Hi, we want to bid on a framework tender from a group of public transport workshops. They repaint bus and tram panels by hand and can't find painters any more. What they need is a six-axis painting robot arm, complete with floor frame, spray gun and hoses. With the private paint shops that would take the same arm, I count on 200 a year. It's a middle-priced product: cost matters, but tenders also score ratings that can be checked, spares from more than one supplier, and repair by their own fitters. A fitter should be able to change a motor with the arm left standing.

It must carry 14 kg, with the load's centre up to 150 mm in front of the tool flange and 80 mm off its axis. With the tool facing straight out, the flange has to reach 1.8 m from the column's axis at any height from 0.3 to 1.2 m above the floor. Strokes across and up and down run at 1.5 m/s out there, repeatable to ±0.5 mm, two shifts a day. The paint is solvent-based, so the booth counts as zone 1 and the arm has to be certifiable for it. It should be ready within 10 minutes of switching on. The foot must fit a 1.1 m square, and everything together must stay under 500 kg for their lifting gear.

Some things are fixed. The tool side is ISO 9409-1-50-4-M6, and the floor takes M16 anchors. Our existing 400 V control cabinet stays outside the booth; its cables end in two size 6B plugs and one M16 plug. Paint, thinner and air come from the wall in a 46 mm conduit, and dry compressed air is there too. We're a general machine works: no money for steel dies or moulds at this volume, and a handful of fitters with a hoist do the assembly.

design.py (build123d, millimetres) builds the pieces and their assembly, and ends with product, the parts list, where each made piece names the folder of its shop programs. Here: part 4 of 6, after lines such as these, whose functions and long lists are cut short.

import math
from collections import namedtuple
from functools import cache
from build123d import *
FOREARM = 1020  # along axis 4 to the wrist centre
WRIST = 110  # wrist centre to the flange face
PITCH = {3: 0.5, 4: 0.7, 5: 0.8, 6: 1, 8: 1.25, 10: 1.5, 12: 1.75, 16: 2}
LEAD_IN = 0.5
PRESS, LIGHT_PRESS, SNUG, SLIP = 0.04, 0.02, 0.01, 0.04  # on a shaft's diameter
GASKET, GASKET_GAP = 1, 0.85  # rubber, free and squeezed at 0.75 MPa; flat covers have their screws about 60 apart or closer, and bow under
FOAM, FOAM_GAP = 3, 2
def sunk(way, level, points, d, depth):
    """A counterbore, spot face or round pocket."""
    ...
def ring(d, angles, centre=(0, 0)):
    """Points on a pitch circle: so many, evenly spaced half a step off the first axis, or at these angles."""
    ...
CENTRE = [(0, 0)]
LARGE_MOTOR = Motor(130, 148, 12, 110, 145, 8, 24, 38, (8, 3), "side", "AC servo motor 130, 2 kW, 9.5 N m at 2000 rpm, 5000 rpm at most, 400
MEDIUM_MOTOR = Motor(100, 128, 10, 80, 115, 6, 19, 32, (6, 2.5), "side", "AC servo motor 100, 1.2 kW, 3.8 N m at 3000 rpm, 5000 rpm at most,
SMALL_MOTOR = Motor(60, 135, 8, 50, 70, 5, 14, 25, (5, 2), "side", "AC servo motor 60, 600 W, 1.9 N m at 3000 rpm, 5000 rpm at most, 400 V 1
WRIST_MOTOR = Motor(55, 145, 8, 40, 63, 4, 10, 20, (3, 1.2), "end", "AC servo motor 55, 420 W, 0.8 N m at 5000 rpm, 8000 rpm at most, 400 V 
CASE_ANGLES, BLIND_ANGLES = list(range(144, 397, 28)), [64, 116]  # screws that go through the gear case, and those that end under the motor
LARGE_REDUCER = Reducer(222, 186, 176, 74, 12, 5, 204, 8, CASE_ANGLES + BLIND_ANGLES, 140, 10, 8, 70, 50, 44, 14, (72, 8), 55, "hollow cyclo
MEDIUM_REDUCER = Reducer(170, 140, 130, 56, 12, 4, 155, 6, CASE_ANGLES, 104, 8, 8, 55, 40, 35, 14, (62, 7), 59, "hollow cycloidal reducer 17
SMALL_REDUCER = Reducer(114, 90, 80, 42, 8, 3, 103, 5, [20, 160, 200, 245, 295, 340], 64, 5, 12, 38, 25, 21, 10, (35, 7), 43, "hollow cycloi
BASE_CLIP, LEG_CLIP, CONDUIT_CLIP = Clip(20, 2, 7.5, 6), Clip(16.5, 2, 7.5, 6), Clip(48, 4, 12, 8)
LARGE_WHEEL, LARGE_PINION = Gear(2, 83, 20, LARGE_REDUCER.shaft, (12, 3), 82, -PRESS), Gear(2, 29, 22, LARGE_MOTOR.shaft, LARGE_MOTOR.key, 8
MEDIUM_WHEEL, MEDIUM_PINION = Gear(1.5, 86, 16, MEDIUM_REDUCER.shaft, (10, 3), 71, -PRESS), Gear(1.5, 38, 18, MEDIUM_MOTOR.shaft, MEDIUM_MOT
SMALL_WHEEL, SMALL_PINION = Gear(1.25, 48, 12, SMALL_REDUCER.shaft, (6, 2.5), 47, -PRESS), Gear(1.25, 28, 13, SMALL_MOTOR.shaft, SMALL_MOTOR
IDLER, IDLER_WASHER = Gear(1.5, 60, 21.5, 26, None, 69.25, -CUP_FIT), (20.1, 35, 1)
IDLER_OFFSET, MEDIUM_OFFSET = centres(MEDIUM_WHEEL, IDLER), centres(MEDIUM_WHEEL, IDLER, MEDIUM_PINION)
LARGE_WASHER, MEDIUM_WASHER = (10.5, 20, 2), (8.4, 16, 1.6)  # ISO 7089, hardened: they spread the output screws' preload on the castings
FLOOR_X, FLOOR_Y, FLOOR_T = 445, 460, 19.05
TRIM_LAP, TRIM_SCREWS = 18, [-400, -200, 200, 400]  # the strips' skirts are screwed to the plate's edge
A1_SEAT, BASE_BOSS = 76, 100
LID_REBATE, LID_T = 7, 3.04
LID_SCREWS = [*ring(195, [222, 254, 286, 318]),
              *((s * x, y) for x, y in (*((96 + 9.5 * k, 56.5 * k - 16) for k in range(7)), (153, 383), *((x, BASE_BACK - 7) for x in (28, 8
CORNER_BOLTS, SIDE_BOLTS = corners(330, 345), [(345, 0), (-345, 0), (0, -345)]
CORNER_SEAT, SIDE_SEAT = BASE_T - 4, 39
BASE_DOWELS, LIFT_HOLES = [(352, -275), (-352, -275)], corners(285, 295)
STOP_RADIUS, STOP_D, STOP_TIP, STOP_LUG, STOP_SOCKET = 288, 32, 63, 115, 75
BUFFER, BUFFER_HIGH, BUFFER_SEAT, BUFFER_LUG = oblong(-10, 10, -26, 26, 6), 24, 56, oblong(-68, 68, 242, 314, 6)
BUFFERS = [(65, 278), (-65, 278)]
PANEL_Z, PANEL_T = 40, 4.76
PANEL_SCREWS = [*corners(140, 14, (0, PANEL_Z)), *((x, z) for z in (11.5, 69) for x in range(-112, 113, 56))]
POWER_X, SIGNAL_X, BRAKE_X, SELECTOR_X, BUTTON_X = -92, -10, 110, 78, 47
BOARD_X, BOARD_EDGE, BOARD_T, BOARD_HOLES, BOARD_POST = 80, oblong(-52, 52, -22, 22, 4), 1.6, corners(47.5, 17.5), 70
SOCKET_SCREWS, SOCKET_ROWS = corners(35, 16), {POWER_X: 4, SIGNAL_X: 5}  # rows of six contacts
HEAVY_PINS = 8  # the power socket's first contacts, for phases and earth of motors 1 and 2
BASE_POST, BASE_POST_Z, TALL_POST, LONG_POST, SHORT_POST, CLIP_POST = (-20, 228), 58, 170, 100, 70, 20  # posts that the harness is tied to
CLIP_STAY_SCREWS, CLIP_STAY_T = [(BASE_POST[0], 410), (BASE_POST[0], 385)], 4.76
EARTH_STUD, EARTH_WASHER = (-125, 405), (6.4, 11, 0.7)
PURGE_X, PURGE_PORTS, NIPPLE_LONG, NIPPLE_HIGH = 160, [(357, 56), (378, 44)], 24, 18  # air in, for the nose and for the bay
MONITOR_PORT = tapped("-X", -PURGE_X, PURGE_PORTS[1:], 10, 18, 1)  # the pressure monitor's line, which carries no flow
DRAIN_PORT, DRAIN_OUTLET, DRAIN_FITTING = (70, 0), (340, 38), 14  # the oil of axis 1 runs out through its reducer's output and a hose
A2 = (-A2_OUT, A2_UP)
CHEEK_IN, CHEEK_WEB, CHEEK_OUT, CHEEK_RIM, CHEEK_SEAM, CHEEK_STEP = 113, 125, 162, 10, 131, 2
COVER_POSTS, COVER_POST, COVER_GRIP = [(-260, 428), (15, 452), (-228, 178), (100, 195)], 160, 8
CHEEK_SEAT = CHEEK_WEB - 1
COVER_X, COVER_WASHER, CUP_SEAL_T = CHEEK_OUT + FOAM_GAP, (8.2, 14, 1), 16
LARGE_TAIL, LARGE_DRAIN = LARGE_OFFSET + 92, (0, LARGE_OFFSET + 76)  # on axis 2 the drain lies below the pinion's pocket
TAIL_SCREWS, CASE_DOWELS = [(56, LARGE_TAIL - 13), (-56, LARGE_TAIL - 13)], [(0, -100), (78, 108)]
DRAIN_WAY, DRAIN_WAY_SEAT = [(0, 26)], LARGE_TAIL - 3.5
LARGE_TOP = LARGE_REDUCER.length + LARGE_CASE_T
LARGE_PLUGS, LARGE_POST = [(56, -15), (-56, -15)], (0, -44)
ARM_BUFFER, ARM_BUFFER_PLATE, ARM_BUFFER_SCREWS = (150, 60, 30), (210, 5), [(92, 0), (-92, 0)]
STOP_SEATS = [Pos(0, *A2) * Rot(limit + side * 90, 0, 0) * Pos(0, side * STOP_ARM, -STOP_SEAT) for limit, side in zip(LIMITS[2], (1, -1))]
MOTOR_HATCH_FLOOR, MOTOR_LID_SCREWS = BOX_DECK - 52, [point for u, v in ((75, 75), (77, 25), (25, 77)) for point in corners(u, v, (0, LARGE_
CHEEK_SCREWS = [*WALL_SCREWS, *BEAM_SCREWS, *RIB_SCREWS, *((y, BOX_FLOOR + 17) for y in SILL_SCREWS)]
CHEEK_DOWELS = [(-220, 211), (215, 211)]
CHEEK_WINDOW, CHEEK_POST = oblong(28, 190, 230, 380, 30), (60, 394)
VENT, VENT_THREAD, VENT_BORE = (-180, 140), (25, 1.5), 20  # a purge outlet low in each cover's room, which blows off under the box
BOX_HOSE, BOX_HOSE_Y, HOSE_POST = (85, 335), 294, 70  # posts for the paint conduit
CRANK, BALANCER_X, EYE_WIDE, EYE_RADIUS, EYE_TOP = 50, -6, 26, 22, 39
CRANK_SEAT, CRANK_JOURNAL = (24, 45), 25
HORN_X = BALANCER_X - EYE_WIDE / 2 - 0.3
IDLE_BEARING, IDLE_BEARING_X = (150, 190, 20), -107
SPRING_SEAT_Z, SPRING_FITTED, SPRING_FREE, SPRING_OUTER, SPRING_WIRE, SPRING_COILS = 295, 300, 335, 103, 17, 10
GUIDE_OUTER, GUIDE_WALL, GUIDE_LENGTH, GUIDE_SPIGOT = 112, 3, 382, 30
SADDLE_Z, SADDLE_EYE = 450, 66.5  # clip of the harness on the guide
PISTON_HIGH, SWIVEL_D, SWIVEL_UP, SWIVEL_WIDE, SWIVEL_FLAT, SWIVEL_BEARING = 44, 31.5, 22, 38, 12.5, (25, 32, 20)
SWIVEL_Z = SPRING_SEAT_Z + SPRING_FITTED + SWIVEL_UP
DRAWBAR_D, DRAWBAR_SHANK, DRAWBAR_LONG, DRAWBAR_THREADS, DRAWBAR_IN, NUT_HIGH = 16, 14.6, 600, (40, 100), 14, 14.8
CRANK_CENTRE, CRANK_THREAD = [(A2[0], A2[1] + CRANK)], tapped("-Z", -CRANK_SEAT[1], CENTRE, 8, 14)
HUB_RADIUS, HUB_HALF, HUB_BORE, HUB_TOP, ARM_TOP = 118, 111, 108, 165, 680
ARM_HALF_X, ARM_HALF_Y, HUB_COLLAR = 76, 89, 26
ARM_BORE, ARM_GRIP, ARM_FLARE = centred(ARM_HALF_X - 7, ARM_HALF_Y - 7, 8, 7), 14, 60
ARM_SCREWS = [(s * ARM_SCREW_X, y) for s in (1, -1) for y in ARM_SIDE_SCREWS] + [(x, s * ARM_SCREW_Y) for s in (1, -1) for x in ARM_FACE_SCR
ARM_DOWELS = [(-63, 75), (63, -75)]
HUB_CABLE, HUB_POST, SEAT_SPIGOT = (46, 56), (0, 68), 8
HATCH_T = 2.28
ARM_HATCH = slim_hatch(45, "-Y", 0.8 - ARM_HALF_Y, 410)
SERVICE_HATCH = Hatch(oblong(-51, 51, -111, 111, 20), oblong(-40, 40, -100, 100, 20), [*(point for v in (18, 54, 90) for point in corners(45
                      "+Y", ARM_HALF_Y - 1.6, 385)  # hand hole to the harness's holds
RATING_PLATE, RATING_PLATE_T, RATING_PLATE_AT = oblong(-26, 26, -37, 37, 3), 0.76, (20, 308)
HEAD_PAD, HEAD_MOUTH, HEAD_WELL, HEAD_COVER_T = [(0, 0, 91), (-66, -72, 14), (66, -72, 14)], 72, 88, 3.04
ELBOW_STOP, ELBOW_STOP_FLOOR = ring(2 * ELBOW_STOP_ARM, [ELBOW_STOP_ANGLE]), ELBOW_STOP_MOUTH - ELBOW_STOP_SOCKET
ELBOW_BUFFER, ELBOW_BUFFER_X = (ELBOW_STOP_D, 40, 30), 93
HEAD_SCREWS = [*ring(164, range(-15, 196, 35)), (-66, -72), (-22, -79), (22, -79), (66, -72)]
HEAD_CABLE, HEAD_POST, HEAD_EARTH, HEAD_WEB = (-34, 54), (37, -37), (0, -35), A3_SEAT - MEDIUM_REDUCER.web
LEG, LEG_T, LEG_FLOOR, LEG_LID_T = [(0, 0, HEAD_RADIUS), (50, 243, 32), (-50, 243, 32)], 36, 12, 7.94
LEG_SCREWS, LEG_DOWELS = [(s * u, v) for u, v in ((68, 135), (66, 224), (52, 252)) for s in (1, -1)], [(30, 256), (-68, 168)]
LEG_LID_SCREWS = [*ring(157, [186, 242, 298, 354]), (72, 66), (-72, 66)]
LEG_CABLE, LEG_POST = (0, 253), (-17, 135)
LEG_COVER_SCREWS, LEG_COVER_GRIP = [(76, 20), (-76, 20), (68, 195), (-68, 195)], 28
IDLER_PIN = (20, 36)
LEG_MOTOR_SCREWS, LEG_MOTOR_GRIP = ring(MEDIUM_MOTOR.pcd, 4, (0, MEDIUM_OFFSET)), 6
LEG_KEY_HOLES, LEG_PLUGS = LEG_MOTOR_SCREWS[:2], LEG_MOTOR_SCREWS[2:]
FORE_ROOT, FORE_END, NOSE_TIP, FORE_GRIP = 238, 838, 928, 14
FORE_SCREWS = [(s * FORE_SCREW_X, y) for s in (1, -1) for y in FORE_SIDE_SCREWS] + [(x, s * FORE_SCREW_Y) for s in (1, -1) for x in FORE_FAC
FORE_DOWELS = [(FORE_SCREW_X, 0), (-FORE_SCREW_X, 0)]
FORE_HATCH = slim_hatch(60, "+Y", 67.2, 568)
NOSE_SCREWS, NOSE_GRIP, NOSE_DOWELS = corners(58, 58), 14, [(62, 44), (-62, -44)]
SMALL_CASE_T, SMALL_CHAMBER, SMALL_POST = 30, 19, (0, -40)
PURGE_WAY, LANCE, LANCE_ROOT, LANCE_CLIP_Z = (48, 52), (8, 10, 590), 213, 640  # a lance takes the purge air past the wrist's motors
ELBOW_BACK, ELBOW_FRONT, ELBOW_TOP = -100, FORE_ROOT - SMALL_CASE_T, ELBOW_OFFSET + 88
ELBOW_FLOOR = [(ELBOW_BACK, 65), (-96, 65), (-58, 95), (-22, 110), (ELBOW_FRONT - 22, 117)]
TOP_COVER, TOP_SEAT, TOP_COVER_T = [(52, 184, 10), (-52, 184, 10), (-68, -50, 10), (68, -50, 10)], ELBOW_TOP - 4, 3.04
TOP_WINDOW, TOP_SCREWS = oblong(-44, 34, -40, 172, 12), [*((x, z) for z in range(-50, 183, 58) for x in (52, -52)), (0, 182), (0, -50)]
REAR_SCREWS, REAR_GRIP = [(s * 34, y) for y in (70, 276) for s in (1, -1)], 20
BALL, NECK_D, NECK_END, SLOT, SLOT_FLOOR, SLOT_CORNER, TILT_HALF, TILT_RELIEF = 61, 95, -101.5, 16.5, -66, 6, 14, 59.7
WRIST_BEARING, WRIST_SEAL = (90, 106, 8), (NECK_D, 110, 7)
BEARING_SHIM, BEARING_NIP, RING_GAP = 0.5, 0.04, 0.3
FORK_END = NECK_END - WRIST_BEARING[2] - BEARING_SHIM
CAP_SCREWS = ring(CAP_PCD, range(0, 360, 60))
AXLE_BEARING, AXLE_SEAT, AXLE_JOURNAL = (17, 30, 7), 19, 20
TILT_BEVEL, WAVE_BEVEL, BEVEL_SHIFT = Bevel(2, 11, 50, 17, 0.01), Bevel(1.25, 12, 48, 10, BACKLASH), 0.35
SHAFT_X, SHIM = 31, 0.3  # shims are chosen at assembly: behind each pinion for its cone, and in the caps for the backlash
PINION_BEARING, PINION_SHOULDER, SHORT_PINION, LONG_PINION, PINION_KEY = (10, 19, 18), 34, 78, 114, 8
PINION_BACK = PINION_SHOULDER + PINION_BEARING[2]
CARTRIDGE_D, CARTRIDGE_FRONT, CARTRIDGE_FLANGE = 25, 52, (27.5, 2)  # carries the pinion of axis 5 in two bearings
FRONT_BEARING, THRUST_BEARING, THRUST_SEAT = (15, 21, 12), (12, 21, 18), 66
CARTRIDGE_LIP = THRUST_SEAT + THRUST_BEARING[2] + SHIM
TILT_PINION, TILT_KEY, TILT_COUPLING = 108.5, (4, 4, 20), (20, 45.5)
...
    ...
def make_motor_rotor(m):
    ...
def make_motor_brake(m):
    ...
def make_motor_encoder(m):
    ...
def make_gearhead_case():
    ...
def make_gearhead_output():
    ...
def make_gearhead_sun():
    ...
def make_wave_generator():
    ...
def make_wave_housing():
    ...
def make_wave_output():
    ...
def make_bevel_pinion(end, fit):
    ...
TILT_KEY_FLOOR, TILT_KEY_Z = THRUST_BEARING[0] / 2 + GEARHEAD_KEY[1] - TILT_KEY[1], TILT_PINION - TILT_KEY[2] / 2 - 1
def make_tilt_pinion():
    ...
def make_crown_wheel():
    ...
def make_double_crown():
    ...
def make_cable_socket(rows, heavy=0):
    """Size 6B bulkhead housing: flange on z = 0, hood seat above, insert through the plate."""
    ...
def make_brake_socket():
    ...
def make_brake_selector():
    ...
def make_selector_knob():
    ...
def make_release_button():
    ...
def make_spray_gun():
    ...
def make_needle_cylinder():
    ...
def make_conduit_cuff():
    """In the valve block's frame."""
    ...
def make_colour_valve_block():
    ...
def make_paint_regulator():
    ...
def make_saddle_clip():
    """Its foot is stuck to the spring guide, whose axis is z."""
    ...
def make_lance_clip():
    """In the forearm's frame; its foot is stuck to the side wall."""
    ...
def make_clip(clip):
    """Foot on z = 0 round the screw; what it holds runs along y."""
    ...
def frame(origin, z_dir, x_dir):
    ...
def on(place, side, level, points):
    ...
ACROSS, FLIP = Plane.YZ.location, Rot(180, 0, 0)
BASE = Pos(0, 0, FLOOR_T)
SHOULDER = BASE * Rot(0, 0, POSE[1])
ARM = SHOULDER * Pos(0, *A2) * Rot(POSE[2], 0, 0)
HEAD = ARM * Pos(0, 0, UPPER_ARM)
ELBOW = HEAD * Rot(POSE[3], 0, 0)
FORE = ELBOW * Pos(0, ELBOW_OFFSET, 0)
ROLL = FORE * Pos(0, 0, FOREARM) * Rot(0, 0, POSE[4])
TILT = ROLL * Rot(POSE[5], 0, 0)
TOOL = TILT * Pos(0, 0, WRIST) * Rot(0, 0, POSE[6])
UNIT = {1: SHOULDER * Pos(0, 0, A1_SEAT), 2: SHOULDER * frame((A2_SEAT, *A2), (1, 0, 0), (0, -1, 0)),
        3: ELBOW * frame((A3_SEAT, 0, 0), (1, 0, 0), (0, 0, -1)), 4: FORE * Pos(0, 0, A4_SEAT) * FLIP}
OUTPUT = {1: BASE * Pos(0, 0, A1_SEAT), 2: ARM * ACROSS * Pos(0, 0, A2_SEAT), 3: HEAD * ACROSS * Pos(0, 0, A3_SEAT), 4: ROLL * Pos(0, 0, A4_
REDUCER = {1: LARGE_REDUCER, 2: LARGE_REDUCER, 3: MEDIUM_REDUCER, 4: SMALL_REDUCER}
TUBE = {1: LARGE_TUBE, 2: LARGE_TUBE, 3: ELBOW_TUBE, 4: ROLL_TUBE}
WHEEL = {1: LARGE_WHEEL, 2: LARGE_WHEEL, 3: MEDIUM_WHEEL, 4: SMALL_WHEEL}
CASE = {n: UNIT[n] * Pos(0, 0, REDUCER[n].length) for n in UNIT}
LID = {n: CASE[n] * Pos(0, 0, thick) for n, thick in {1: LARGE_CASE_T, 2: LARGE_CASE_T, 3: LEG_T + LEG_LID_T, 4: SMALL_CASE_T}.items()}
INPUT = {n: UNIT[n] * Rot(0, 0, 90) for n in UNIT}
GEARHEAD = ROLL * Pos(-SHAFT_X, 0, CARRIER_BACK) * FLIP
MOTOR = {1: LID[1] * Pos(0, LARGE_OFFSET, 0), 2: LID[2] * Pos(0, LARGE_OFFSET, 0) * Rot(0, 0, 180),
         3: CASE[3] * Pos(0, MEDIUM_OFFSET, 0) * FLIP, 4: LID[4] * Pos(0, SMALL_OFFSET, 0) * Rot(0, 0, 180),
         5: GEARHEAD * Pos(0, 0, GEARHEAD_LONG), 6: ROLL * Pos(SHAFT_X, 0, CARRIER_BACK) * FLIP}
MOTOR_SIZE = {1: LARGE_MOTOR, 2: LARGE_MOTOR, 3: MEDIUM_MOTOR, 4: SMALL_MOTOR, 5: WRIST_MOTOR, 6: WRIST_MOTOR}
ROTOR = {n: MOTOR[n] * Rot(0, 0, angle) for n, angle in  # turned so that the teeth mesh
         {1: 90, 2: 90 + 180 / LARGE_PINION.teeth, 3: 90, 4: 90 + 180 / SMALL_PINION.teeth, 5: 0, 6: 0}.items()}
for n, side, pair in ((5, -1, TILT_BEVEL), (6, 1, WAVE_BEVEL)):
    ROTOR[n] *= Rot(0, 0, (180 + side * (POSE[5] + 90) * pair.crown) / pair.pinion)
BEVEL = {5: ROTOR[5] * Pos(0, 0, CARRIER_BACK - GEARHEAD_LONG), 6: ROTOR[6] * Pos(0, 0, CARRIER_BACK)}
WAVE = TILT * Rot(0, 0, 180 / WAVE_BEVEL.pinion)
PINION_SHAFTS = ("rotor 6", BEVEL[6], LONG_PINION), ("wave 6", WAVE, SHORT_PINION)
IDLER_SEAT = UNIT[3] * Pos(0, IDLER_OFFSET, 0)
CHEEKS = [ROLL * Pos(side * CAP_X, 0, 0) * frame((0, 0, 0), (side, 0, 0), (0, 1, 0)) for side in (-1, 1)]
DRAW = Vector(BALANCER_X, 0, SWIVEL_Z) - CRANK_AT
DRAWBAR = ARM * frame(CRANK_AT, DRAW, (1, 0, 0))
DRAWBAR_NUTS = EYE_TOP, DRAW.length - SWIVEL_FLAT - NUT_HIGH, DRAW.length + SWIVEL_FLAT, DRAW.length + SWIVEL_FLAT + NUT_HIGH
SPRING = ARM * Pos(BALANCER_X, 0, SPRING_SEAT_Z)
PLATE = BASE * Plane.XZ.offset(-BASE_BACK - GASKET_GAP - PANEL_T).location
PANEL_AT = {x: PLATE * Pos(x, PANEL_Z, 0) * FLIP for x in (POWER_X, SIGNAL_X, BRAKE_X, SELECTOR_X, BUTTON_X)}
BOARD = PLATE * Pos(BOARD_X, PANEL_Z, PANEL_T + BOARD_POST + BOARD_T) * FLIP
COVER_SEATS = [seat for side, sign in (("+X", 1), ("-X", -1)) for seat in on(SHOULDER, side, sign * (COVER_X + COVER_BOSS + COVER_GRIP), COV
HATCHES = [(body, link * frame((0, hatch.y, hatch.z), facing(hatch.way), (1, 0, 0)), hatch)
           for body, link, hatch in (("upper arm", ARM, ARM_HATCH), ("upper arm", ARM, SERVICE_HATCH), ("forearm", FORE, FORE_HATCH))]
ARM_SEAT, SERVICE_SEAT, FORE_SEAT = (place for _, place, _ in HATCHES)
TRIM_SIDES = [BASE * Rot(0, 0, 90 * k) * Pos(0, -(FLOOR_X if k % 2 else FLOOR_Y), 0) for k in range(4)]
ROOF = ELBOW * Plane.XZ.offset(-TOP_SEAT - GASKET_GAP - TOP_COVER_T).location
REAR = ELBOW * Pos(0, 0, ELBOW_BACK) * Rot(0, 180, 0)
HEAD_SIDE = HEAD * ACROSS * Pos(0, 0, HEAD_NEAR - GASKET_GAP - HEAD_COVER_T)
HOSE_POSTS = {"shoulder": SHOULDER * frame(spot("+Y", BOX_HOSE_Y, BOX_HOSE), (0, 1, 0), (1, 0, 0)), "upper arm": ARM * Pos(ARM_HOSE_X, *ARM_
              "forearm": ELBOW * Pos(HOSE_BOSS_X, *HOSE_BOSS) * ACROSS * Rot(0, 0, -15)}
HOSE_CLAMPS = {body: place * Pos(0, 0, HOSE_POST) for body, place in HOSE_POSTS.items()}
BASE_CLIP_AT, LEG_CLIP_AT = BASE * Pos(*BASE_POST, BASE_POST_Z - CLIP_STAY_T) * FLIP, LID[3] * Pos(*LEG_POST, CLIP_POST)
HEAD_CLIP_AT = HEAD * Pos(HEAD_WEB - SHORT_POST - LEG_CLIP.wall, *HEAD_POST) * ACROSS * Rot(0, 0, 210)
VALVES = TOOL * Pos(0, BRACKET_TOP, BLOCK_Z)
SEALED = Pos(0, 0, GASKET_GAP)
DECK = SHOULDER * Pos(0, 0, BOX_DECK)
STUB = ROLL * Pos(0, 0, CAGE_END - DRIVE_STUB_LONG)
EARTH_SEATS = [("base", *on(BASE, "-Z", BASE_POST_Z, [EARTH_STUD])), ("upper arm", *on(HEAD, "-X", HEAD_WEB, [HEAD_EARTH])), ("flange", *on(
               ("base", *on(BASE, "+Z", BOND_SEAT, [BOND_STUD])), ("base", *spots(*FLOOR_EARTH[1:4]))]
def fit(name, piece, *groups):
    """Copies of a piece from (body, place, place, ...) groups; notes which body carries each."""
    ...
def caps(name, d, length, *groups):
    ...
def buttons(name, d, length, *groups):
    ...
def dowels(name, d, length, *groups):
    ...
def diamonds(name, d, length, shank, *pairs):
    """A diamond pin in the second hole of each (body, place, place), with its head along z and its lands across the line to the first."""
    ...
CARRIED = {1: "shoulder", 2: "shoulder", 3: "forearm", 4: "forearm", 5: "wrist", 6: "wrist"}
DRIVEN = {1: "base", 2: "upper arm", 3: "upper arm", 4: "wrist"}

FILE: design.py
def housed(frames, axes, z=0, points=CENTRE, side="+Z"):
    """Groups on the links that carry these axes' drives."""
    return [(CARRIED[n], *(frames[n] * Pos(*p, z) * (FLIP if side == "-Z" else Pos()) for p in points)) for n in axes]


def driven(axes):
    return [(DRIVEN[n], OUTPUT[n]) for n in axes]


def tube_mouths(axes, both=True):
    ends = [(DRIVEN[n], OUTPUT[n] * Pos(0, 0, TUBE[n][0][-1][1]), OUTPUT[n] * Pos(0, 0, -REDUCER[n].web) * FLIP) for n in axes]
    return [end[:2 + both] for end in ends]


def output_screws(axes, washer=0):
    return [(DRIVEN[n], *on(OUTPUT[n], "-Z", -REDUCER[n].web - washer, output_threads(REDUCER[n]).points)) for n in axes]


def case_screws(axes, angles=None):
    r = REDUCER[axes[0]]
    return housed(CASE, axes, -r.thick, ring(r.pcd, angles or r.angles), "-Z")


def motor_screws(axes):
    m = MOTOR_SIZE[axes[0]]
    return housed(MOTOR, axes, m.flange, ring(m.pcd, 4))


def inputs(axes, wheel=False):
    return [(f"input {n}", INPUT[n] * Pos(0, 0, wheel * WHEEL[n].seat)) for n in axes]


def rotors(axes, z=0):
    return [(f"rotor {n}", ROTOR[n] * Pos(0, 0, z)) for n in axes]


if __name__ == "__main__":
    assembly = Compound(children=[
        *fit("Floor plate", make_floor_plate(), ("base", Pos())),  # Floor plate
        *fit("Front trim", make_front_trim(), ("base", TRIM_SIDES[0])),  # Front trim
        *fit("Right side trim", make_right_side_trim(), ("base", *TRIM_SIDES[1::2])),  # Right side trim
        *fit("Left side trim", make_left_side_trim(), ("base", *TRIM_SIDES[1::2])),  # Left side trim
        *fit("Right rear trim", make_right_rear_trim(), ("base", TRIM_SIDES[2])),  # Right rear trim
        *fit("Left rear trim", make_left_rear_trim(), ("base", TRIM_SIDES[2])),  # Left rear trim
        *buttons("Trim screw", 5, 12, *(("base", *on(side, "-Y", 0, [(x, -FLOOR_T / 2) for x in TRIM_SCREWS])) for side in TRIM_SIDES)),  # Trim screw
        *fit("Base", make_base(), ("base", BASE)),  # Base
        *dowels("Base dowel", 12, 30, ("base", *on(BASE, "+Z", 0, BASE_DOWELS))),  # Base dowel
        *fit("Base washer", plain_ring(17, 30, 3), ("base", *on(BASE, "+Z", CORNER_SEAT, CORNER_BOLTS), *on(BASE, "+Z", SIDE_SEAT, SIDE_BOLTS))),  # Base washer
        *caps("Corner bolt", 16, 45, ("base", *on(BASE, "+Z", CORNER_SEAT + 3, CORNER_BOLTS))),  # Corner bolt
        *caps("Side bolt", 16, 60, ("base", *on(BASE, "+Z", SIDE_SEAT + 3, SIDE_BOLTS))),  # Side bolt
        *fit("Base buffer", make_base_buffer(), ("base", *(BASE * Pos(*point, BUFFER_SEAT) for point in BUFFERS))),  # Base buffer
        *fit("Purge nipple", make_purge_nipple(), ("base", *on(BASE, "+X", PURGE_X, PURGE_PORTS)), ("forearm", *on(FORE, "-Z", ELBOW_FLOOR[-1][0], [PURGE_WAY])), ("base", *on(BASE, *MONITOR_PORT[1:4]))),  # Purge nipple
        *fit("Drain fitting", make_drain_fitting(), ("base", *on(BASE, "-Z", A1_SEAT - LARGE_REDUCER.web, [DRAIN_PORT]))),  # Drain fitting
        *fit("Drain valve", make_drain_valve(), ("base", *on(BASE, "+X", PURGE_X, [DRAIN_OUTLET]))),  # Drain valve
        *fit("Base gasket", make_base_gasket(), ("base", BASE * Pos(0, 0, LID_REBATE - GASKET))),  # Base gasket
        *fit("Base lid", make_base_lid(), ("base", BASE * Pos(0, 0, LID_REBATE - GASKET_GAP - LID_T))),  # Base lid
        *buttons("Base lid screw", 4, 10, ("base", *on(BASE, "-Z", LID_REBATE - GASKET_GAP - LID_T, LID_SCREWS))),  # Base lid screw
        *fit("Connector gasket", make_connector_gasket(), ("base", PLATE * Pos(0, 0, PANEL_T))),  # Connector gasket
        *fit("Connector plate", make_connector_plate(), ("base", PLATE)),  # Connector plate
        *buttons("Connector plate screw", 4, 12, ("base", *on(PLATE, "-Z", 0, PANEL_SCREWS))),  # Connector plate screw
        *fit("Power socket", make_cable_socket(SOCKET_ROWS[POWER_X], HEAVY_PINS), ("base", PANEL_AT[POWER_X])),  # Power socket
        *fit("Encoder socket", make_cable_socket(SOCKET_ROWS[SIGNAL_X]), ("base", PANEL_AT[SIGNAL_X])),  # Encoder socket
        *buttons("Socket screw", 4, 8, *(("base", *on(PANEL_AT[x], "+Z", 4, SOCKET_SCREWS)) for x in (POWER_X, SIGNAL_X))),  # Socket screw
        *fit("Brake socket", make_brake_socket(), ("base", PANEL_AT[BRAKE_X])),  # Brake socket
        *fit("Brake selector", make_brake_selector(), ("base", PANEL_AT[SELECTOR_X])),  # Brake selector
        *fit("Selector nut", make_nut(10, 14, 2.5), ("base", PANEL_AT[SELECTOR_X])),  # Selector nut
        *fit("Selector knob", make_selector_knob(), ("base", PANEL_AT[SELECTOR_X])),  # Selector knob
        *fit("Release button", make_release_button(), ("base", PANEL_AT[BUTTON_X])),  # Release button
        *fit("Panel nut", make_nut(16, 19, 3), ("base", *(PANEL_AT[x] * Pos(0, 0, -PANEL_T - 3) for x in (BRAKE_X, BUTTON_X)))),  # Panel nut
        *fit("Board standoff", make_standoff(3, 5.5, BOARD_POST, 4.5), ("base", *on(BOARD, "-Z", BOARD_T + BOARD_POST, BOARD_HOLES))),  # Board standoff
        *fit("Brake board", make_brake_board(), ("base", BOARD)),  # Brake board
        *buttons("Board screw", 3, 6, ("base", *on(BOARD, "-Z", 0, BOARD_HOLES))),  # Board screw
        *fit("Earth lock washer", plain_ring(*EARTH_WASHER), *EARTH_SEATS),  # Earth lock washer
        *caps("Earth screw", 6, 10, *((body, seat * Pos(0, 0, EARTH_WASHER[2])) for body, seat in EARTH_SEATS)),  # Earth screw
        *fit("Clip stay", make_clip_stay(), ("base", BASE * Pos(0, 0, BASE_POST_Z - CLIP_STAY_T))),  # Clip stay
        *buttons("Clip stay screw", 5, 12, ("base", *on(BASE, "-Z", BASE_POST_Z - CLIP_STAY_T, CLIP_STAY_SCREWS))),  # Clip stay screw
        *fit("Shoulder box", make_shoulder_box(), ("shoulder", SHOULDER)),  # Shoulder box
        *fit("Stop pin", make_stop_pin(), ("shoulder", SHOULDER * Pos(0, -STOP_RADIUS, STOP_LUG + STOP_SOCKET))),  # Stop pin
        *fit("Arm buffer", make_arm_buffer(), ("shoulder", *(SHOULDER * seat for seat in STOP_SEATS))),  # Arm buffer
        *caps("Arm buffer screw", 8, 20, *(("shoulder", *on(SHOULDER * seat, "+Z", ARM_BUFFER_PLATE[1], ARM_BUFFER_SCREWS)) for seat in STOP_SEATS)),  # Arm buffer screw
        *fit("Motor lid gasket", make_motor_lid_gasket(), ("shoulder", DECK)),  # Motor lid gasket
        *fit("Motor lid", make_motor_lid(), ("shoulder", DECK * SEALED)),  # Motor lid
        *buttons("Motor lid screw", 4, 12, ("shoulder", *on(DECK * SEALED, "+Z", LID_T, MOTOR_LID_SCREWS))),  # Motor lid screw
        *fit("Drive cheek", make_drive_cheek(), ("shoulder", SHOULDER)),  # Drive cheek
        *fit("Idle cheek", make_idle_cheek(), ("shoulder", SHOULDER)),  # Idle cheek
        *fit("Vent valve", make_vent_valve(), ("shoulder", *on(SHOULDER, "+X", CHEEK_SEAT, [VENT]), *on(SHOULDER, "-X", -CHEEK_SEAT, [VENT]))),  # Vent valve
        *dowels("Cheek dowel", 10, 24, ("shoulder", *on(SHOULDER, "+X", CHEEK_IN, CHEEK_DOWELS), *on(SHOULDER, "-X", -CHEEK_IN, CHEEK_DOWELS))),  # Cheek dowel
        *caps("Cheek screw", 10, 30, ("shoulder", *on(SHOULDER, "+X", CHEEK_SEAT, CHEEK_SCREWS), *on(SHOULDER, "-X", -CHEEK_SEAT, CHEEK_SCREWS))),  # Cheek screw
        *fit("Cover standoff", make_standoff(8, 13, COVER_POST, 10), ("shoulder", *on(SHOULDER, "+X", CHEEK_SEAT, COVER_POSTS), *on(SHOULDER, "-X", -CHEEK_SEAT, COVER_POSTS))),  # Cover standoff
        *fit("Cover gasket", make_cover_gasket(), ("shoulder", *(SHOULDER * ACROSS * Pos(0, 0, x) for x in (CHEEK_OUT, -CHEEK_OUT - FOAM)))),  # Cover gasket
        *fit("Cup seal", make_cup_seal(), *housed(CASE, (2,), -CUP_SEAL_T)),  # Cup seal
        *fit("Drive cover", make_drive_cover(), ("shoulder", SHOULDER * Pos(COVER_X, 0, 0))),  # Drive cover
        *fit("Idle cover", make_idle_cover(), ("shoulder", SHOULDER * Pos(-COVER_X, 0, 0))),  # Idle cover
        *fit("Cover washer", plain_ring(*COVER_WASHER), ("shoulder", *COVER_SEATS)),  # Cover washer
        *caps("Cover screw", 8, 20, ("shoulder", *(seat * Pos(0, 0, COVER_WASHER[2]) for seat in COVER_SEATS))),  # Cover screw
        *fit("Large reducer case", make_reducer_case(LARGE_REDUCER), *housed(UNIT, (1, 2))),  # Large reducer case
        *fit("Large reducer output", make_reducer_output(LARGE_REDUCER), *driven((1, 2))),  # Large reducer output
        *fit("Large reducer input", make_reducer_input(LARGE_REDUCER, LARGE_WHEEL), *inputs((1, 2))),  # Large reducer input
        *fit("Large output washer", plain_ring(*LARGE_WASHER), *output_screws((1, 2))),  # Large output washer
        *caps("Large output screw", 10, 35, *output_screws((1, 2), LARGE_WASHER[2])),  # Large output screw
        *caps("Large case screw", 8, 75, *case_screws((1, 2), CASE_ANGLES)),  # Large case screw
        *caps("Large blind screw", 8, 30, *case_screws((1, 2), BLIND_ANGLES)),  # Large blind screw
        *caps("Large tail screw", 8, 65, *housed(CASE, (1, 2), 0, TAIL_SCREWS, "-Z")),  # Large tail screw
        *dowels("Large case dowel", 8, 20, *housed(LID, (1, 2), 0, CASE_DOWELS[:1])),  # Large case dowel
        *diamonds("Large case diamond pin", 8, 20, 10, *housed(LID, (1, 2), 0, CASE_DOWELS)),  # Large case diamond pin
        *fit("Large O-ring", make_o_ring(LARGE_REDUCER.body, 2), *housed(CASE, (1, 2), -0.78)),  # Large O-ring
        *fit("Large cable tube", make_large_cable_tube(), *driven((1, 2))),  # Large cable tube
        *fit("Large tube bush", make_tube_bush(LARGE_REDUCER), *tube_mouths((1, 2))),  # Large tube bush
        *fit("Large wheel", make_large_wheel(), *inputs((1, 2), True)),  # Large wheel
        *fit("Large pinion", make_large_pinion(), *rotors((1, 2), LARGE_PINION.seat - LARGE_TOP)),  # Large pinion
        *fit("Large gear case", make_large_gear_case(), *housed(CASE, (1, 2))),  # Large gear case
        *fit("Large lip seal", make_lip_seal(LARGE_REDUCER.tube, *LARGE_REDUCER.seal), *housed(LID, (1, 2), -LARGE_REDUCER.seal[1])),  # Large lip seal
        *fit("Large motor stator", make_motor_stator(LARGE_MOTOR), *housed(MOTOR, (1, 2))),  # Large motor stator
        *fit("Large motor rotor", make_motor_rotor(LARGE_MOTOR), *rotors((1, 2))),  # Large motor rotor
        *fit("Large motor brake", make_motor_brake(LARGE_MOTOR), *housed(MOTOR, (1, 2))),  # Large motor brake
        *fit("Large motor encoder", make_motor_encoder(LARGE_MOTOR), *housed(MOTOR, (1, 2))),  # Large motor encoder
        *caps("Large motor screw", 8, 25, *motor_screws((1, 2))),  # Large motor screw
        *fit("Oil plug", make_oil_plug(), *(("shoulder", *on(LID[n], "+Z", 0, [*LARGE_PLUGS, LARGE_DRAIN]), *on(CASE[n], "+Y", DRAIN_WAY_SEAT, DRAIN_WAY)) for n in (1, 2)), *housed(LID, (3,), 0, LEG_PLUGS)),  # Oil plug
        *fit("Tall cable post", make_standoff(6, 10, TALL_POST, 7), *housed(LID, (1,), 0, [LARGE_POST]), ("upper arm", *on(ARM, "+Z", HUB_TOP, [HUB_POST]))),  # Tall cable post
        *fit("Long cable post", make_standoff(6, 10, LONG_POST, 7), *housed(LID, (2,), 0, [LARGE_POST]), ("shoulder", *on(SHOULDER, "+X", CHEEK_SEAT, [CHEEK_POST])), *housed(LID, (4,), 0, [SMALL_POST])),  # Long cable post
        *fit("Clip post", make_standoff(6, 10, CLIP_POST, 7), *housed(LID, (3,), 0, [LEG_POST])),  # Clip post
        *fit("Base cable clip", make_clip(BASE_CLIP), ("base", BASE_CLIP_AT)),  # Base cable clip
        *fit("Leg cable clip", make_clip(LEG_CLIP), ("forearm", LEG_CLIP_AT)),  # Leg cable clip
        *fit("Head cable clip", make_clip(LEG_CLIP), ("upper arm", HEAD_CLIP_AT)),  # Head cable clip
        *caps("Clip screw", 6, 10, ("base", BASE_CLIP_AT * Pos(0, 0, BASE_CLIP.wall)), ("forearm", LEG_CLIP_AT * Pos(0, 0, LEG_CLIP.wall)), ("upper arm", HEAD_CLIP_AT * FLIP)),  # Clip screw
        *fit("Short cable post", make_standoff(6, 10, SHORT_POST, 7), ("upper arm", *on(HEAD, "-X", HEAD_WEB, [HEAD_POST])), ("wrist", *on(ROLL, "+Z", CAGE_END, [CAGE_POST]))),  # Short cable post
        *fit("Arm hub", make_arm_hub(), ("upper arm", ARM)),  # Arm hub
        *fit("Hub bearing inner ring", make_inner_ring(*IDLE_BEARING), ("shoulder", SHOULDER * Pos(IDLE_BEARING_X, *A2) * ACROSS)),  # Hub bearing inner ring
        *fit("Hub bearing outer ring", make_outer_ring(*IDLE_BEARING), ("upper arm", ARM * Pos(IDLE_BEARING_X, 0, 0) * ACROSS)),  # Hub bearing outer ring

        *fit("Crank pin", make_crank_pin(), ("shoulder", SHOULDER * Pos(HORN_X, *CRANK_CENTRE[0]) * ACROSS)),  # Crank pin
        *caps("Crank pin screw", 8, 70, ("shoulder", *on(SHOULDER, "-X", -CHEEK_SEAT, CRANK_CENTRE))),  # Crank pin screw
        *fit("Balancer eye", make_balancer_eye(), ("drawbar", DRAWBAR)),  # Balancer eye
        *fit("Eye bearing", make_needle_bearing(CRANK_JOURNAL, 32, EYE_WIDE), ("drawbar", DRAWBAR * Pos(-EYE_WIDE / 2, 0, 0) * ACROSS)),  # Eye bearing
        *fit("Drawbar", make_drawbar(), ("drawbar", DRAWBAR * Pos(0, 0, EYE_TOP - DRAWBAR_IN))),  # Drawbar
        *fit("Swivel pin", make_swivel_pin(), ("drawbar", DRAWBAR * frame((0, 0, DRAW.length), (1, 0, 0), (0, 0, 1)))),  # Swivel pin
        *fit("Drawbar nut", make_nut(DRAWBAR_D, 24, NUT_HIGH), ("drawbar", *(DRAWBAR * Pos(0, 0, z) for z in DRAWBAR_NUTS))),  # Drawbar nut
        *fit("Spring seat", make_spring_seat(), ("upper arm", SPRING)),  # Spring seat
        *fit("Spring guide", make_spring_guide(), ("upper arm", SPRING * Pos(0, 0, -GUIDE_SPIGOT))),  # Spring guide
        *fit("Guide cap", make_guide_cap(), ("upper arm", SPRING * Pos(0, 0, GUIDE_LENGTH - GUIDE_SPIGOT))),  # Guide cap
        *fit("Saddle clip", make_saddle_clip(), ("upper arm", ARM * Pos(BALANCER_X, 0, SADDLE_Z))),  # Saddle clip
        *fit("Balancer spring", make_balancer_spring(), ("piston", SPRING)),  # Balancer spring
        *fit("Balancer piston", make_balancer_piston(), ("piston", SPRING * Pos(0, 0, SPRING_FITTED))),  # Balancer piston
        *fit("Swivel bearing", make_needle_bearing(*SWIVEL_BEARING), *(("piston", *on(ARM, side, BALANCER_X + s * (SWIVEL_WIDE / 2 + 0.3), [(0, SWIVEL_Z)])) for side, s in (("+X", 1), ("-X", -1)))),  # Swivel bearing
        *fit("Upper arm", make_upper_arm(), ("upper arm", ARM)),  # Upper arm
        *fit("Rating plate", make_rating_plate(), ("upper arm", ARM * Pos(-ARM_HALF_X - RATING_PLATE_T, *RATING_PLATE_AT) * ACROSS)),  # Rating plate
        *dowels("Arm dowel", 8, 20, ("upper arm", *on(ARM, "+Z", HUB_TOP, ARM_DOWELS[:1]), *on(ARM, "+Z", ARM_TOP, ARM_DOWELS[:1]))),  # Arm dowel
        *diamonds("Arm diamond pin", 8, 20, 10, ("upper arm", *on(ARM, "-Z", HUB_TOP, ARM_DOWELS)), ("upper arm", *on(ARM, "+Z", ARM_TOP, ARM_DOWELS))),  # Arm diamond pin
        *caps("Arm screw", 8, 30, ("upper arm", *on(ARM, "+Z", HUB_TOP + ARM_GRIP, ARM_SCREWS), *on(ARM, "-Z", ARM_TOP - ARM_GRIP, ARM_SCREWS))),  # Arm screw
        *fit("Arm hatch gasket", make_hatch_gasket(ARM_HATCH), ("upper arm", ARM_SEAT)),  # Arm hatch gasket
        *fit("Arm hatch", make_hatch(ARM_HATCH), ("upper arm", ARM_SEAT * SEALED)),  # Arm hatch
        *fit("Service hatch gasket", make_hatch_gasket(SERVICE_HATCH), ("upper arm", SERVICE_SEAT)),  # Service hatch gasket
        *fit("Service hatch", make_hatch(SERVICE_HATCH), ("upper arm", SERVICE_SEAT * SEALED)),  # Service hatch
        *fit("Forearm hatch gasket", make_hatch_gasket(FORE_HATCH), ("forearm", FORE_SEAT)),  # Forearm hatch gasket
        *fit("Forearm hatch", make_hatch(FORE_HATCH), ("forearm", FORE_SEAT * SEALED)),  # Forearm hatch
        *buttons("Hatch screw", 3, 8, *((body, *on(place * SEALED, "+Z", HATCH_T, hatch.screws)) for body, place, hatch in HATCHES)),  # Hatch screw
        *fit("Arm head", make_arm_head(), ("upper arm", HEAD)),  # Arm head
        *fit("Elbow stop pin", make_elbow_stop_pin(), ("upper arm", *on(HEAD, "-X", ELBOW_STOP_FLOOR, ELBOW_STOP))),  # Elbow stop pin
        *fit("Elbow buffer", plain_ring(*ELBOW_BUFFER), ("upper arm", *on(HEAD, "+X", ELBOW_BUFFER_X, ELBOW_STOP))),  # Elbow buffer
        *fit("Head gasket", make_head_gasket(), ("upper arm", HEAD_SIDE * Pos(0, 0, HEAD_COVER_T))),  # Head gasket
        *fit("Head cover", make_head_cover(), ("upper arm", HEAD_SIDE)),  # Head cover
        *buttons("Head cover screw", 4, 10, ("upper arm", *on(HEAD_SIDE, "-Z", 0, HEAD_SCREWS))),  # Head cover screw
        *fit("Elbow reducer case", make_reducer_case(MEDIUM_REDUCER), *housed(UNIT, (3,))),  # Elbow reducer case
        *fit("Elbow reducer output", make_reducer_output(MEDIUM_REDUCER), *driven((3,))),  # Elbow reducer output
        *fit("Elbow reducer input", make_reducer_input(MEDIUM_REDUCER, MEDIUM_WHEEL), *inputs((3,))),  # Elbow reducer input
        *fit("Elbow output washer", plain_ring(*MEDIUM_WASHER), *output_screws((3,))),  # Elbow output washer
        *caps("Elbow output screw", 8, 30, *output_screws((3,), MEDIUM_WASHER[2])),  # Elbow output screw
        *caps("Elbow case screw", 6, 25, *case_screws((3,))),  # Elbow case screw
        *fit("Elbow O-ring", make_o_ring(MEDIUM_REDUCER.body, 2), *housed(CASE, (3,), -0.78)),  # Elbow O-ring
        *fit("Elbow cable tube", make_elbow_cable_tube(), *driven((3,))),  # Elbow cable tube
        *fit("Elbow tube bush", make_tube_bush(MEDIUM_REDUCER), *tube_mouths((3,))),  # Elbow tube bush
        *fit("Elbow leg", make_elbow_leg(), ("forearm", CASE[3])),  # Elbow leg
        *fit("Elbow wheel", make_elbow_wheel(), *inputs((3,), True)),  # Elbow wheel
        *fit("Idler pin", make_dowel(*IDLER_PIN), ("forearm", CASE[3] * Pos(0, IDLER_OFFSET, LEG_FLOOR - 8))),  # Idler pin
        *fit("Idler washer", plain_ring(*IDLER_WASHER), ("forearm", *(CASE[3] * Pos(0, IDLER_OFFSET, z) for z in (LEG_FLOOR, LEG_T - IDLER_WASHER[2])))),  # Idler washer
        *fit("Elbow idler", make_elbow_idler(), ("idler 3", IDLER_SEAT * Pos(0, 0, IDLER.seat) * Rot(0, 0, 90 + 180 / IDLER.teeth))),  # Elbow idler
        *fit("Idler bearing", make_needle_bearing(IDLER_PIN[0], IDLER.bore, 20), ("idler 3", IDLER_SEAT * Pos(0, 0, IDLER.seat + IDLER.width / 2 - 10)), ("crown 6", TILT * Pos(SHAFT_X / 2 - 10, 0, 0) * ACROSS)),  # Idler bearing
        *fit("Elbow pinion", make_elbow_pinion(), *rotors((3,), -MEDIUM_MOTOR.reach)),  # Elbow pinion
        *fit("Elbow motor stator", make_motor_stator(MEDIUM_MOTOR), *housed(MOTOR, (3,))),  # Elbow motor stator
        *fit("Elbow motor rotor", make_motor_rotor(MEDIUM_MOTOR), *rotors((3,))),  # Elbow motor rotor
        *fit("Elbow motor brake", make_motor_brake(MEDIUM_MOTOR), *housed(MOTOR, (3,))),  # Elbow motor brake
        *fit("Elbow motor encoder", make_motor_encoder(MEDIUM_MOTOR), *housed(MOTOR, (3,))),  # Elbow motor encoder
        *caps("Elbow motor screw", 6, 16, *housed(CASE, (3,), LEG_MOTOR_GRIP, LEG_MOTOR_SCREWS)),  # Elbow motor screw
        *fit("Leg lid", make_leg_lid(), ("forearm", CASE[3] * Pos(0, 0, LEG_T))),  # Leg lid
        *fit("Elbow lip seal", make_lip_seal(MEDIUM_REDUCER.tube, *MEDIUM_REDUCER.seal), *housed(LID, (3,), -LEG_LID_T + LEAD_IN)),  # Elbow lip seal
        *caps("Leg lid screw", 5, 16, *housed(LID, (3,), 0, LEG_LID_SCREWS)),  # Leg lid screw
        *dowels("Leg dowel", 8, 20, *housed(CASE, (3,), 0, LEG_DOWELS[:1])),  # Leg dowel
        *diamonds("Leg diamond pin", 8, 20, 10, *housed(CASE, (3,), 0, LEG_DOWELS)),  # Leg diamond pin
        *caps("Leg screw", 8, 60, *housed(LID, (3,), 0, LEG_SCREWS)),  # Leg screw
        *fit("Leg gasket", make_leg_gasket(), ("forearm", LID[3])),  # Leg gasket
        *fit("Leg cover", make_leg_cover(), ("forearm", LID[3] * SEALED)),  # Leg cover
        *caps("Leg cover screw", 5, 35, *housed(LID, (3,), GASKET_GAP + LEG_COVER_GRIP, LEG_COVER_SCREWS)),  # Leg cover screw
        *fit("Elbow box", make_elbow_box(), ("forearm", ELBOW)),  # Elbow box
        *fit("Elbow top gasket", make_elbow_top_gasket(), ("forearm", ROOF * Pos(0, 0, TOP_COVER_T))),  # Elbow top gasket
        *fit("Elbow top cover", make_elbow_top_cover(), ("forearm", ROOF)),  # Elbow top cover
        *buttons("Top cover screw", 4, 10, ("forearm", *on(ROOF, "-Z", 0, TOP_SCREWS))),  # Top cover screw
        *fit("Elbow rear gasket", make_elbow_rear_gasket(), ("forearm", REAR)),  # Elbow rear gasket
        *fit("Elbow rear cover", make_elbow_rear_cover(), ("forearm", REAR * SEALED)),  # Elbow rear cover
        *caps("Rear cover screw", 5, 30, ("forearm", *on(REAR * SEALED, "+Z", REAR_GRIP, REAR_SCREWS))),  # Rear cover screw
        *fit("Roll gear case", make_roll_gear_case(), ("forearm", CASE[4])),  # Roll gear case
        *fit("Roll reducer case", make_reducer_case(SMALL_REDUCER), *housed(UNIT, (4,))),  # Roll reducer case
        *fit("Roll reducer output", make_reducer_output(SMALL_REDUCER), *driven((4,))),  # Roll reducer output
        *fit("Roll reducer input", make_reducer_input(SMALL_REDUCER, SMALL_WHEEL), *inputs((4,))),  # Roll reducer input
        *caps("Roll output screw", 5, 20, *output_screws((4,))),  # Roll output screw
        *diamonds("Roll output dowel", 5, 16, 8, *(("wrist", *on(OUTPUT[4], "-Z", 0, ROLL_DOWELS[::sense])) for sense in (-1, 1))),  # Roll output dowel
        *caps("Roll case screw", 5, 16, *case_screws((4,))),  # Roll case screw
        *fit("Roll O-ring", make_o_ring(SMALL_REDUCER.body, 2), *housed(CASE, (4,), -0.78)),  # Roll O-ring
        *fit("Roll cable tube", make_roll_cable_tube(), *driven((4,))),  # Roll cable tube
        *fit("Roll tube bush", make_tube_bush(SMALL_REDUCER), *tube_mouths((4,), False)),  # Roll tube bush
        *fit("Roll wheel", make_roll_wheel(), *inputs((4,), True)),  # Roll wheel
        *fit("Roll pinion", make_roll_pinion(), *rotors((4,), -SMALL_MOTOR.reach)),  # Roll pinion
        *fit("Roll lip seal", make_lip_seal(SMALL_REDUCER.tube, *SMALL_REDUCER.seal), *housed(LID, (4,), -SMALL_REDUCER.seal[1])),  # Roll lip seal
        *fit("Roll motor stator", make_motor_stator(SMALL_MOTOR), *housed(MOTOR, (4,))),  # Roll motor stator
        *fit("Roll motor rotor", make_motor_rotor(SMALL_MOTOR), *rotors((4,))),  # Roll motor rotor
        *fit("Roll motor brake", make_motor_brake(SMALL_MOTOR), *housed(MOTOR, (4,))),  # Roll motor brake
        *fit("Roll motor encoder", make_motor_encoder(SMALL_MOTOR), *housed(MOTOR, (4,))),  # Roll motor encoder
        *caps("Roll motor screw", 5, 16, *motor_screws((4,))),  # Roll motor screw
        *fit("Forearm", make_forearm(), ("forearm", FORE)),  # Forearm
        *fit("Purge lance", make_purge_lance(), ("forearm", FORE * Pos(*PURGE_WAY, LANCE_ROOT))),  # Purge lance
        *fit("Lance clip", make_lance_clip(), ("forearm", FORE)),  # Lance clip
        *dowels("Forearm dowel", 6, 45, ("forearm", *on(FORE, "+Z", FORE_ROOT - SMALL_CASE_T / 2, FORE_DOWELS[:1]))),  # Forearm dowel
        *diamonds("Forearm diamond pin", 6, 45, 8, ("forearm", *on(FORE, "+Z", ELBOW_FRONT, FORE_DOWELS))),  # Forearm diamond pin
        *caps("Forearm screw", 6, 55, ("forearm", *on(FORE, "+Z", FORE_ROOT + FORE_GRIP, FORE_SCREWS))),  # Forearm screw
        *fit("Forearm nose", make_forearm_nose(), ("forearm", FORE)),  # Forearm nose
        *fit("Nose plug", make_nose_plug(), ("forearm", *on(FORE, NOSE_PORT.way, NOSE_PORT.level + 1, NOSE_PORT.points))),  # Nose plug
        *dowels("Nose dowel", 4, 12, ("forearm", *on(FORE, "+Z", FORE_END, NOSE_DOWELS[:1]))),  # Nose dowel
        *diamonds("Nose diamond pin", 4, 12, 6, ("forearm", *on(FORE, "+Z", FORE_END, NOSE_DOWELS))),  # Nose diamond pin
        *caps("Nose screw", 6, 25, ("forearm", *on(FORE, "+Z", FORE_END + NOSE_GRIP, NOSE_SCREWS))),  # Nose screw
        *fit("Wrist lip seal", make_lip_seal(*WRIST_SEAL), ("forearm", FORE * Pos(0, 0, NOSE_TIP - WRIST_SEAL[2]))),  # Wrist lip seal
        *fit("Wrist bearing outer ring", make_outer_ring(*WRIST_BEARING), ("forearm", FORE * Pos(0, 0, FOREARM + FORK_END + BEARING_SHIM))),  # Wrist bearing outer ring
        *fit("Wrist bearing inner ring", make_inner_ring(*WRIST_BEARING), ("wrist", ROLL * Pos(0, 0, FORK_END + BEARING_SHIM))),  # Wrist bearing inner ring
        *fit("Wrist shim", plain_ring(WRIST_BEARING[0] + 0.1, NECK_D, BEARING_SHIM + BEARING_NIP), ("wrist", ROLL * Pos(0, 0, FORK_END - BEARING_NIP))),  # Wrist shim
        *fit("Bearing ring", make_bearing_ring(), ("forearm", FORE * Pos(0, 0, FOREARM + FORK_END - RING_GAP - RING_T))),  # Bearing ring
        *caps("Bearing ring screw", 4, 12, ("forearm", *on(FORE, "-Z", FOREARM + FORK_END - RING_GAP - RING_T, RING_SCREWS))),  # Bearing ring screw
        *fit("Drive flange", make_drive_flange(), ("wrist", OUTPUT[4] * FLIP)),  # Drive flange
        *fit("Drive tube", make_drive_tube(), ("wrist", OUTPUT[4] * FLIP)),  # Drive tube
        *fit("Drive stub", make_drive_stub(), ("wrist", STUB)),  # Drive stub
        *fit("Drive key", make_key(DRIVE_KEY[0], 7, DRIVE_KEY_LONG), ("wrist", *(tube * Pos(DRIVE_TUBE_D / 2 - 4, 0, z) for tube, keys in ((OUTPUT[4] * FLIP, DRIVE_KEYS), (STUB, STUB_KEYS)) for z in keys))),  # Drive key
        *fit("Jaw hub", make_jaw_hub(), ("wrist", OUTPUT[4] * FLIP * Pos(0, 0, DRIVE_TUBE_LONG), STUB * FLIP)),  # Jaw hub
        *fit("Jaw spider", make_jaw_spider(), ("wrist", STUB * Pos(0, 0, SPIDER_PLAY - JAW_GAP))),  # Jaw spider
        *fit("Cage hub", make_cage_hub(), ("wrist", ROLL * Pos(0, 0, CAGE_END - CAGE_HUB_T))),  # Cage hub
        *fit("Cage bar", make_cage_bar(), ("wrist", ROLL, ROLL * Rot(0, 0, 180))),  # Cage bar
        *dowels("Cage dowel", 6, 16, ("wrist", *on(ROLL, "+Z", CARRIER_BACK, CAGE_FOOT_DOWELS), *on(ROLL, "+Z", CAGE_END, CAGE_HUB_DOWELS))),  # Cage dowel
        *caps("Cage foot screw", 6, 30, ("wrist", *on(ROLL, "-Z", CARRIER_BACK - CAGE_FOOT, CAGE_FOOT_SCREWS))),  # Cage foot screw
        *caps("Cage hub screw", 6, 45, ("wrist", *on(ROLL, "-Z", CAGE_END - CAGE_HUB_T, CAGE_HUB_SCREWS))),  # Cage hub screw
        *fit("Motor carrier", make_motor_carrier(), ("wrist", ROLL)),  # Motor carrier
        *dowels("Carrier dowel", 8, 20, ("wrist", *on(ROLL, "+Z", FORK_END, CARRIER_DOWELS[:1]))),  # Carrier dowel
        *diamonds("Carrier diamond pin", 8, 20, 10, ("wrist", *on(ROLL, "-Z", FORK_END, CARRIER_DOWELS))),  # Carrier diamond pin
        *caps("Carrier screw", 6, 20, ("wrist", *on(ROLL, "-Z", CARRIER_STEP, CARRIER_SCREWS))),  # Carrier screw
        *fit("Gearhead case", make_gearhead_case(), ("wrist", GEARHEAD)),  # Gearhead case
        *fit("Gearhead output", make_gearhead_output(), ("pinion 5", BEVEL[5] * Pos(0, 0, -CARRIER_BACK))),  # Gearhead output
        *fit("Gearhead sun", make_gearhead_sun(), *rotors((5,), -GEARHEAD_LONG)),  # Gearhead sun
        *fit("Wrist motor stator", make_motor_stator(WRIST_MOTOR), *housed(MOTOR, (5, 6))),  # Wrist motor stator
        *fit("Wrist motor rotor", make_motor_rotor(WRIST_MOTOR), *rotors((5, 6))),  # Wrist motor rotor
        *fit("Wrist motor brake", make_motor_brake(WRIST_MOTOR), *housed(MOTOR, (5, 6))),  # Wrist motor brake
        *fit("Wrist motor encoder", make_motor_encoder(WRIST_MOTOR), *housed(MOTOR, (5, 6))),  # Wrist motor encoder
        *caps("Wrist motor screw", 4, 16, *motor_screws((6,))),  # Wrist motor screw
        *caps("Gearhead screw", 4, 80, *motor_screws((5,))),  # Gearhead screw
        *fit("Wrist fork", make_wrist_fork(), ("wrist", ROLL)),  # Wrist fork
        *fit("Neck sleeve", make_neck_sleeve(), ("wrist", ROLL * Pos(0, 0, NECK_END))),  # Neck sleeve
        *fit("Seal track", make_seal_track(), ("wrist", *on(ROLL, "+X", -SLOT, CENTRE), *on(ROLL, "-X", SLOT, CENTRE))),  # Seal track
        *fit("Pinion cartridge", make_pinion_cartridge(), ("wrist", BEVEL[5])),  # Pinion cartridge
        *fit("Cartridge shim", make_shim(*FRONT_BEARING[:2]), ("wrist", BEVEL[5] * Pos(0, 0, CARTRIDGE_LIP - SHIM))),  # Cartridge shim
        *fit("Cartridge thrust bearing", make_needle_bearing(*THRUST_BEARING), ("wrist", BEVEL[5] * Pos(0, 0, THRUST_SEAT))),  # Cartridge thrust bearing
        *fit("Cartridge front bearing", make_needle_bearing(*FRONT_BEARING), ("wrist", BEVEL[5] * Pos(0, 0, CARTRIDGE_FRONT + LEAD_IN))),  # Cartridge front bearing
        *fit("Tilt bevel pinion", make_tilt_pinion(), ("pinion 5", BEVEL[5])),  # Tilt bevel pinion
        *fit("Tilt pinion key", make_key(*TILT_KEY), ("pinion 5", BEVEL[5] * Pos(TILT_KEY_FLOOR, 0, TILT_KEY_Z))),  # Tilt pinion key
        *fit("Gearhead coupling", make_gearhead_coupling(), ("pinion 5", BEVEL[5] * Pos(0, 0, -COUPLING_BACK - TILT_COUPLING[1]))),  # Gearhead coupling
        *fit("Long bevel pinion", make_bevel_pinion(LONG_PINION, LIGHT_PRESS), ("rotor 6", BEVEL[6])),  # Long bevel pinion
        *fit("Short bevel pinion", make_bevel_pinion(SHORT_PINION, -SLIP / 2), ("wave 6", WAVE)),  # Short bevel pinion
        *fit("Pinion key", make_key(3, 3, 12), *((body, place * Pos(PINION_BEARING[0] / 2 - 1.8, 0, end - PINION_KEY)) for body, place, end in PINION_SHAFTS)),  # Pinion key
        *fit("Pinion bearing", make_needle_bearing(*PINION_BEARING), ("wrist", BEVEL[6] * Pos(0, 0, PINION_SHOULDER)), ("tilt", TILT * Pos(0, 0, PINION_SHOULDER))),  # Pinion bearing
        *fit("Pinion shim", make_shim(13, PINION_BEARING[1]), ("wrist", BEVEL[6] * Pos(0, 0, PINION_BACK)), ("tilt", TILT * Pos(0, 0, PINION_BACK))),  # Pinion shim
        *fit("Fork sleeve", make_fork_sleeve(), ("wrist", BEVEL[6] * Pos(0, 0, PINION_BACK + SHIM))),  # Fork sleeve
        *fit("Shaft coupling", make_shaft_coupling(), ("rotor 6", BEVEL[6] * Pos(0, 0, -COUPLING_BACK - COUPLING_LONG))),  # Shaft coupling
        *fit("Tilt body", make_tilt_body(), ("tilt", TILT)),  # Tilt body
        *fit("Tilt seal", make_face_seal(*TILT_SEAL), ("tilt", *on(TILT, "-X", SEAL_GROOVE[2] - TILT_HALF, CENTRE), *on(TILT, "+X", TILT_HALF - SEAL_GROOVE[2], CENTRE))),  # Tilt seal
        *fit("Tilt sleeve", make_tilt_sleeve(), ("tilt", TILT * Pos(0, 0, PINION_BACK + SHIM))),  # Tilt sleeve
        *fit("Wrist axle", make_wrist_axle(), ("tilt", TILT * ACROSS)),  # Wrist axle
        *fit("Crown wheel", make_crown_wheel(), ("tilt", TILT * Pos(-SHAFT_X, 0, 0) * ACROSS)),  # Crown wheel
        *dowels("Crown dowel", 6, 16, ("tilt", *on(TILT, "-X", -TILT_HALF, CROWN_DOWELS[:1]))),  # Crown dowel
        *diamonds("Crown diamond pin", 6, 16, 8, ("tilt", *on(TILT, "-X", -TILT_HALF, CROWN_DOWELS))),  # Crown diamond pin
        *caps("Crown screw", 5, 20, ("tilt", *on(TILT, "-X", CROWN_WEB - SHAFT_X, CROWN_SCREWS))),  # Crown screw
        *fit("Double crown wheel", make_double_crown(), ("crown 6", TILT * ACROSS)),  # Double crown wheel
        *fit("Axle bearing inner ring", make_inner_ring(*AXLE_BEARING), ("tilt", *CHEEKS)),  # Axle bearing inner ring

        *fit("Axle bearing outer ring", make_outer_ring(*AXLE_BEARING), ("wrist", *CHEEKS)),  # Axle bearing outer ring
        *fit("Axle shim", make_shim(22, AXLE_BEARING[1]), ("wrist", *(cheek * Pos(0, 0, AXLE_BEARING[2]) for cheek in CHEEKS))),  # Axle shim
        *fit("Wrist cap", make_wrist_cap(), ("wrist", *CHEEKS)),  # Wrist cap
        *caps("Wrist cap screw", 3, 8, *(("wrist", *on(cheek, "+Z", 2, CAP_SCREWS)) for cheek in CHEEKS)),  # Wrist cap screw
        *fit("Wave housing", make_wave_housing(), ("tilt", TILT)),  # Wave housing
        *fit("Wave generator", make_wave_generator(), ("wave 6", WAVE)),  # Wave generator
        *fit("Wave output", make_wave_output(), ("flange", TOOL * Pos(0, 0, -WRIST))),  # Wave output
        *fit("Drum cap", make_drum_cap(), ("tilt", TILT)),  # Drum cap
        *caps("Drum screw", 4, 20, ("tilt", *on(TILT, "+Z", DRUM_SEAT, ring(WAVE_PCD, 6)))),  # Drum screw
        *fit("Tool flange", make_tool_flange(), ("flange", TOOL)),  # Tool flange
        *caps("Flange screw", 4, 12, ("flange", *on(TOOL, "+Z", FLANGE_SEAT, FLANGE_SCREWS))),  # Flange screw
        *dowels("Flange dowel", 6, 12, ("flange", *on(TOOL, "+Z", 0, FLANGE_DOWEL))),  # Flange dowel
        *fit("Gun bracket", make_gun_bracket(), ("flange", TOOL)),  # Gun bracket
        *caps("Bracket screw", 6, 16, ("flange", *on(TOOL, "+Z", BRACKET_T, ring(FLANGE_PCD, 4)), *on(TOOL, "-Z", 0, GUN_SCREWS), *on(VALVES, "-Y", -BRACKET_T, BLOCK_SCREWS))),  # Bracket screw
        *fit("Spray gun", make_spray_gun(), ("flange", TOOL * Pos(0, GUN_Y, BRACKET_T))),  # Spray gun
        *fit("Needle cylinder", make_needle_cylinder(), ("flange", TOOL * Pos(0, GUN_Y, BRACKET_T))),  # Needle cylinder
        *fit("Colour valve block", make_colour_valve_block(), ("flange", VALVES)),  # Colour valve block
        *fit("Paint regulator", make_paint_regulator(), ("flange", TOOL * Pos(0, REGULATOR_Y, 0))),  # Paint regulator
        *caps("Regulator screw", 8, 25, ("flange", TOOL * Pos(0, REGULATOR_Y, BRACKET_T))),  # Regulator screw
        *fit("Conduit post", make_standoff(8, 19, HOSE_POST, 10), *HOSE_POSTS.items()),  # Conduit post
        *fit("Conduit clamp", make_clip(CONDUIT_CLIP), *HOSE_CLAMPS.items()),  # Conduit clamp
        *fit("Conduit stay", make_standoff(8, 13, STAY_LONG, 10), ("flange", *on(VALVES, "+Y", BLOCK_SIZE[1], [STAY]))),  # Conduit stay
        *fit("Conduit cuff", make_conduit_cuff(), ("flange", VALVES)),  # Conduit cuff
        *caps("Conduit clamp screw", 8, 16, *((body, place * Pos(0, 0, CONDUIT_CLIP.wall)) for body, place in HOSE_CLAMPS.items()), ("flange", *on(VALVES, "+Y", BLOCK_SIZE[1] + STAY_LONG + CUFF_LUG, [STAY]))),  # Conduit clamp screw
    ])

    CREAM, SILVER, GREY, SAND = "#d6d0bc paint", "#a3a19c paint", "#8b887e paint", "#cbbda4 paint"
    CAST, ALLOY, STRONG, SHEET = "aluminium A356", "aluminium 6061-T6", "aluminium 7075-T6", "aluminium 5052-H32"
    MILD, GEAR_STEEL, NBR = "mild steel S235", "case-hardening steel 16MnCr5", "rubber NBR"

    def made(material, finish, *names):
        return {name: {"folder": name.lower().replace(" ", "_"), "material": material, "finish": finish} for name in names}

    def bought(what, finish="bright steel", material="steel", grams=None, threads=()):
        return {"bought": what, "finish": finish, "material": material, **({"grams": grams} if grams else {}), **({"threads": list(threads)} if threads else {})}

    def female(cut, pitch=None):
        return [{"male": False, "d": cut.d, "pitch": pitch or PITCH[cut.d], "from": list(spot(cut.way, cut.level, p)),
                 "to": list(spot(cut.way, cut.level, p) - facing(cut.way) * cut.depth)} for p in cut.points]

    def male(d, z0, z1, pitch=None):
        return [{"male": True, "d": d, "pitch": pitch or PITCH[d], "from": [0, 0, z0], "to": [0, 0, z1]}]

    def standoff(d, length, stud):
        return bought(f"hexagon standoff M{d} x {length}, male and female", "zinc steel", threads=male(d, 0, -stud) + female(sunk("+Z", length, CENTRE, d, 2 * d)))

    def motor(prefix, m):
        name = m.name + ", with 24 V holding brake and batteryless multi-turn encoder that also reads the winding's temperature"
        shares = {"stator": ("black paint", 0.55), "rotor": ("bright steel", 0.24), "brake": ("dark grey paint", 0.16), "encoder": ("#8c1d18 paint", 0.05)}
        return {f"{prefix} motor {part}": bought(name, finish, grams=round(share * m.grams)) for part, (finish, share) in shares.items()}

    def reducer(prefix, r):
        return {f"{prefix} reducer case": bought(r.name, "blackened steel", grams=0.58 * r.grams),
                f"{prefix} reducer output": bought(r.name, grams=0.35 * r.grams, threads=female(output_threads(r))),
                f"{prefix} reducer input": bought(r.name, grams=0.07 * r.grams),
                f"{prefix} tube bush": bought(f"ribbed push-in cable bush for a bore of {r.bore} mm", "black plastic", "PA6"),
                f"{prefix} O-ring": {"bought": f"ORING {r.body}x2"},
                f"{prefix} lip seal": bought(f"shaft seal {r.tube} x {r.seal[0]} x {r.seal[1]}", "black rubber", "rubber FKM")}

    def bearing(prefix, name):
        return {f"{prefix} {part} ring": bought(name, material="bearing steel") for part in ("inner", "outer")}

    GEARHEAD_NAME = f"planetary gearbox 55, {GEARHEAD_RATIO} to 1, 18 N m, 30 at peak, 3 minutes of backlash"
    WAVE_NAME = "strain wave reducer, unit 17 with crossed roller bearing, 50 to 1, 16 N m"
    JAW_NAME = "backlash-free jaw coupling, size 38, spider of 64 Shore D, 405 N m, bores 40 H7 with keyway and set screw"
    TILT_BEVELS, BEVELS = (f"case-hardened and lapped, module {pair.module}" for pair in (TILT_BEVEL, WAVE_BEVEL))
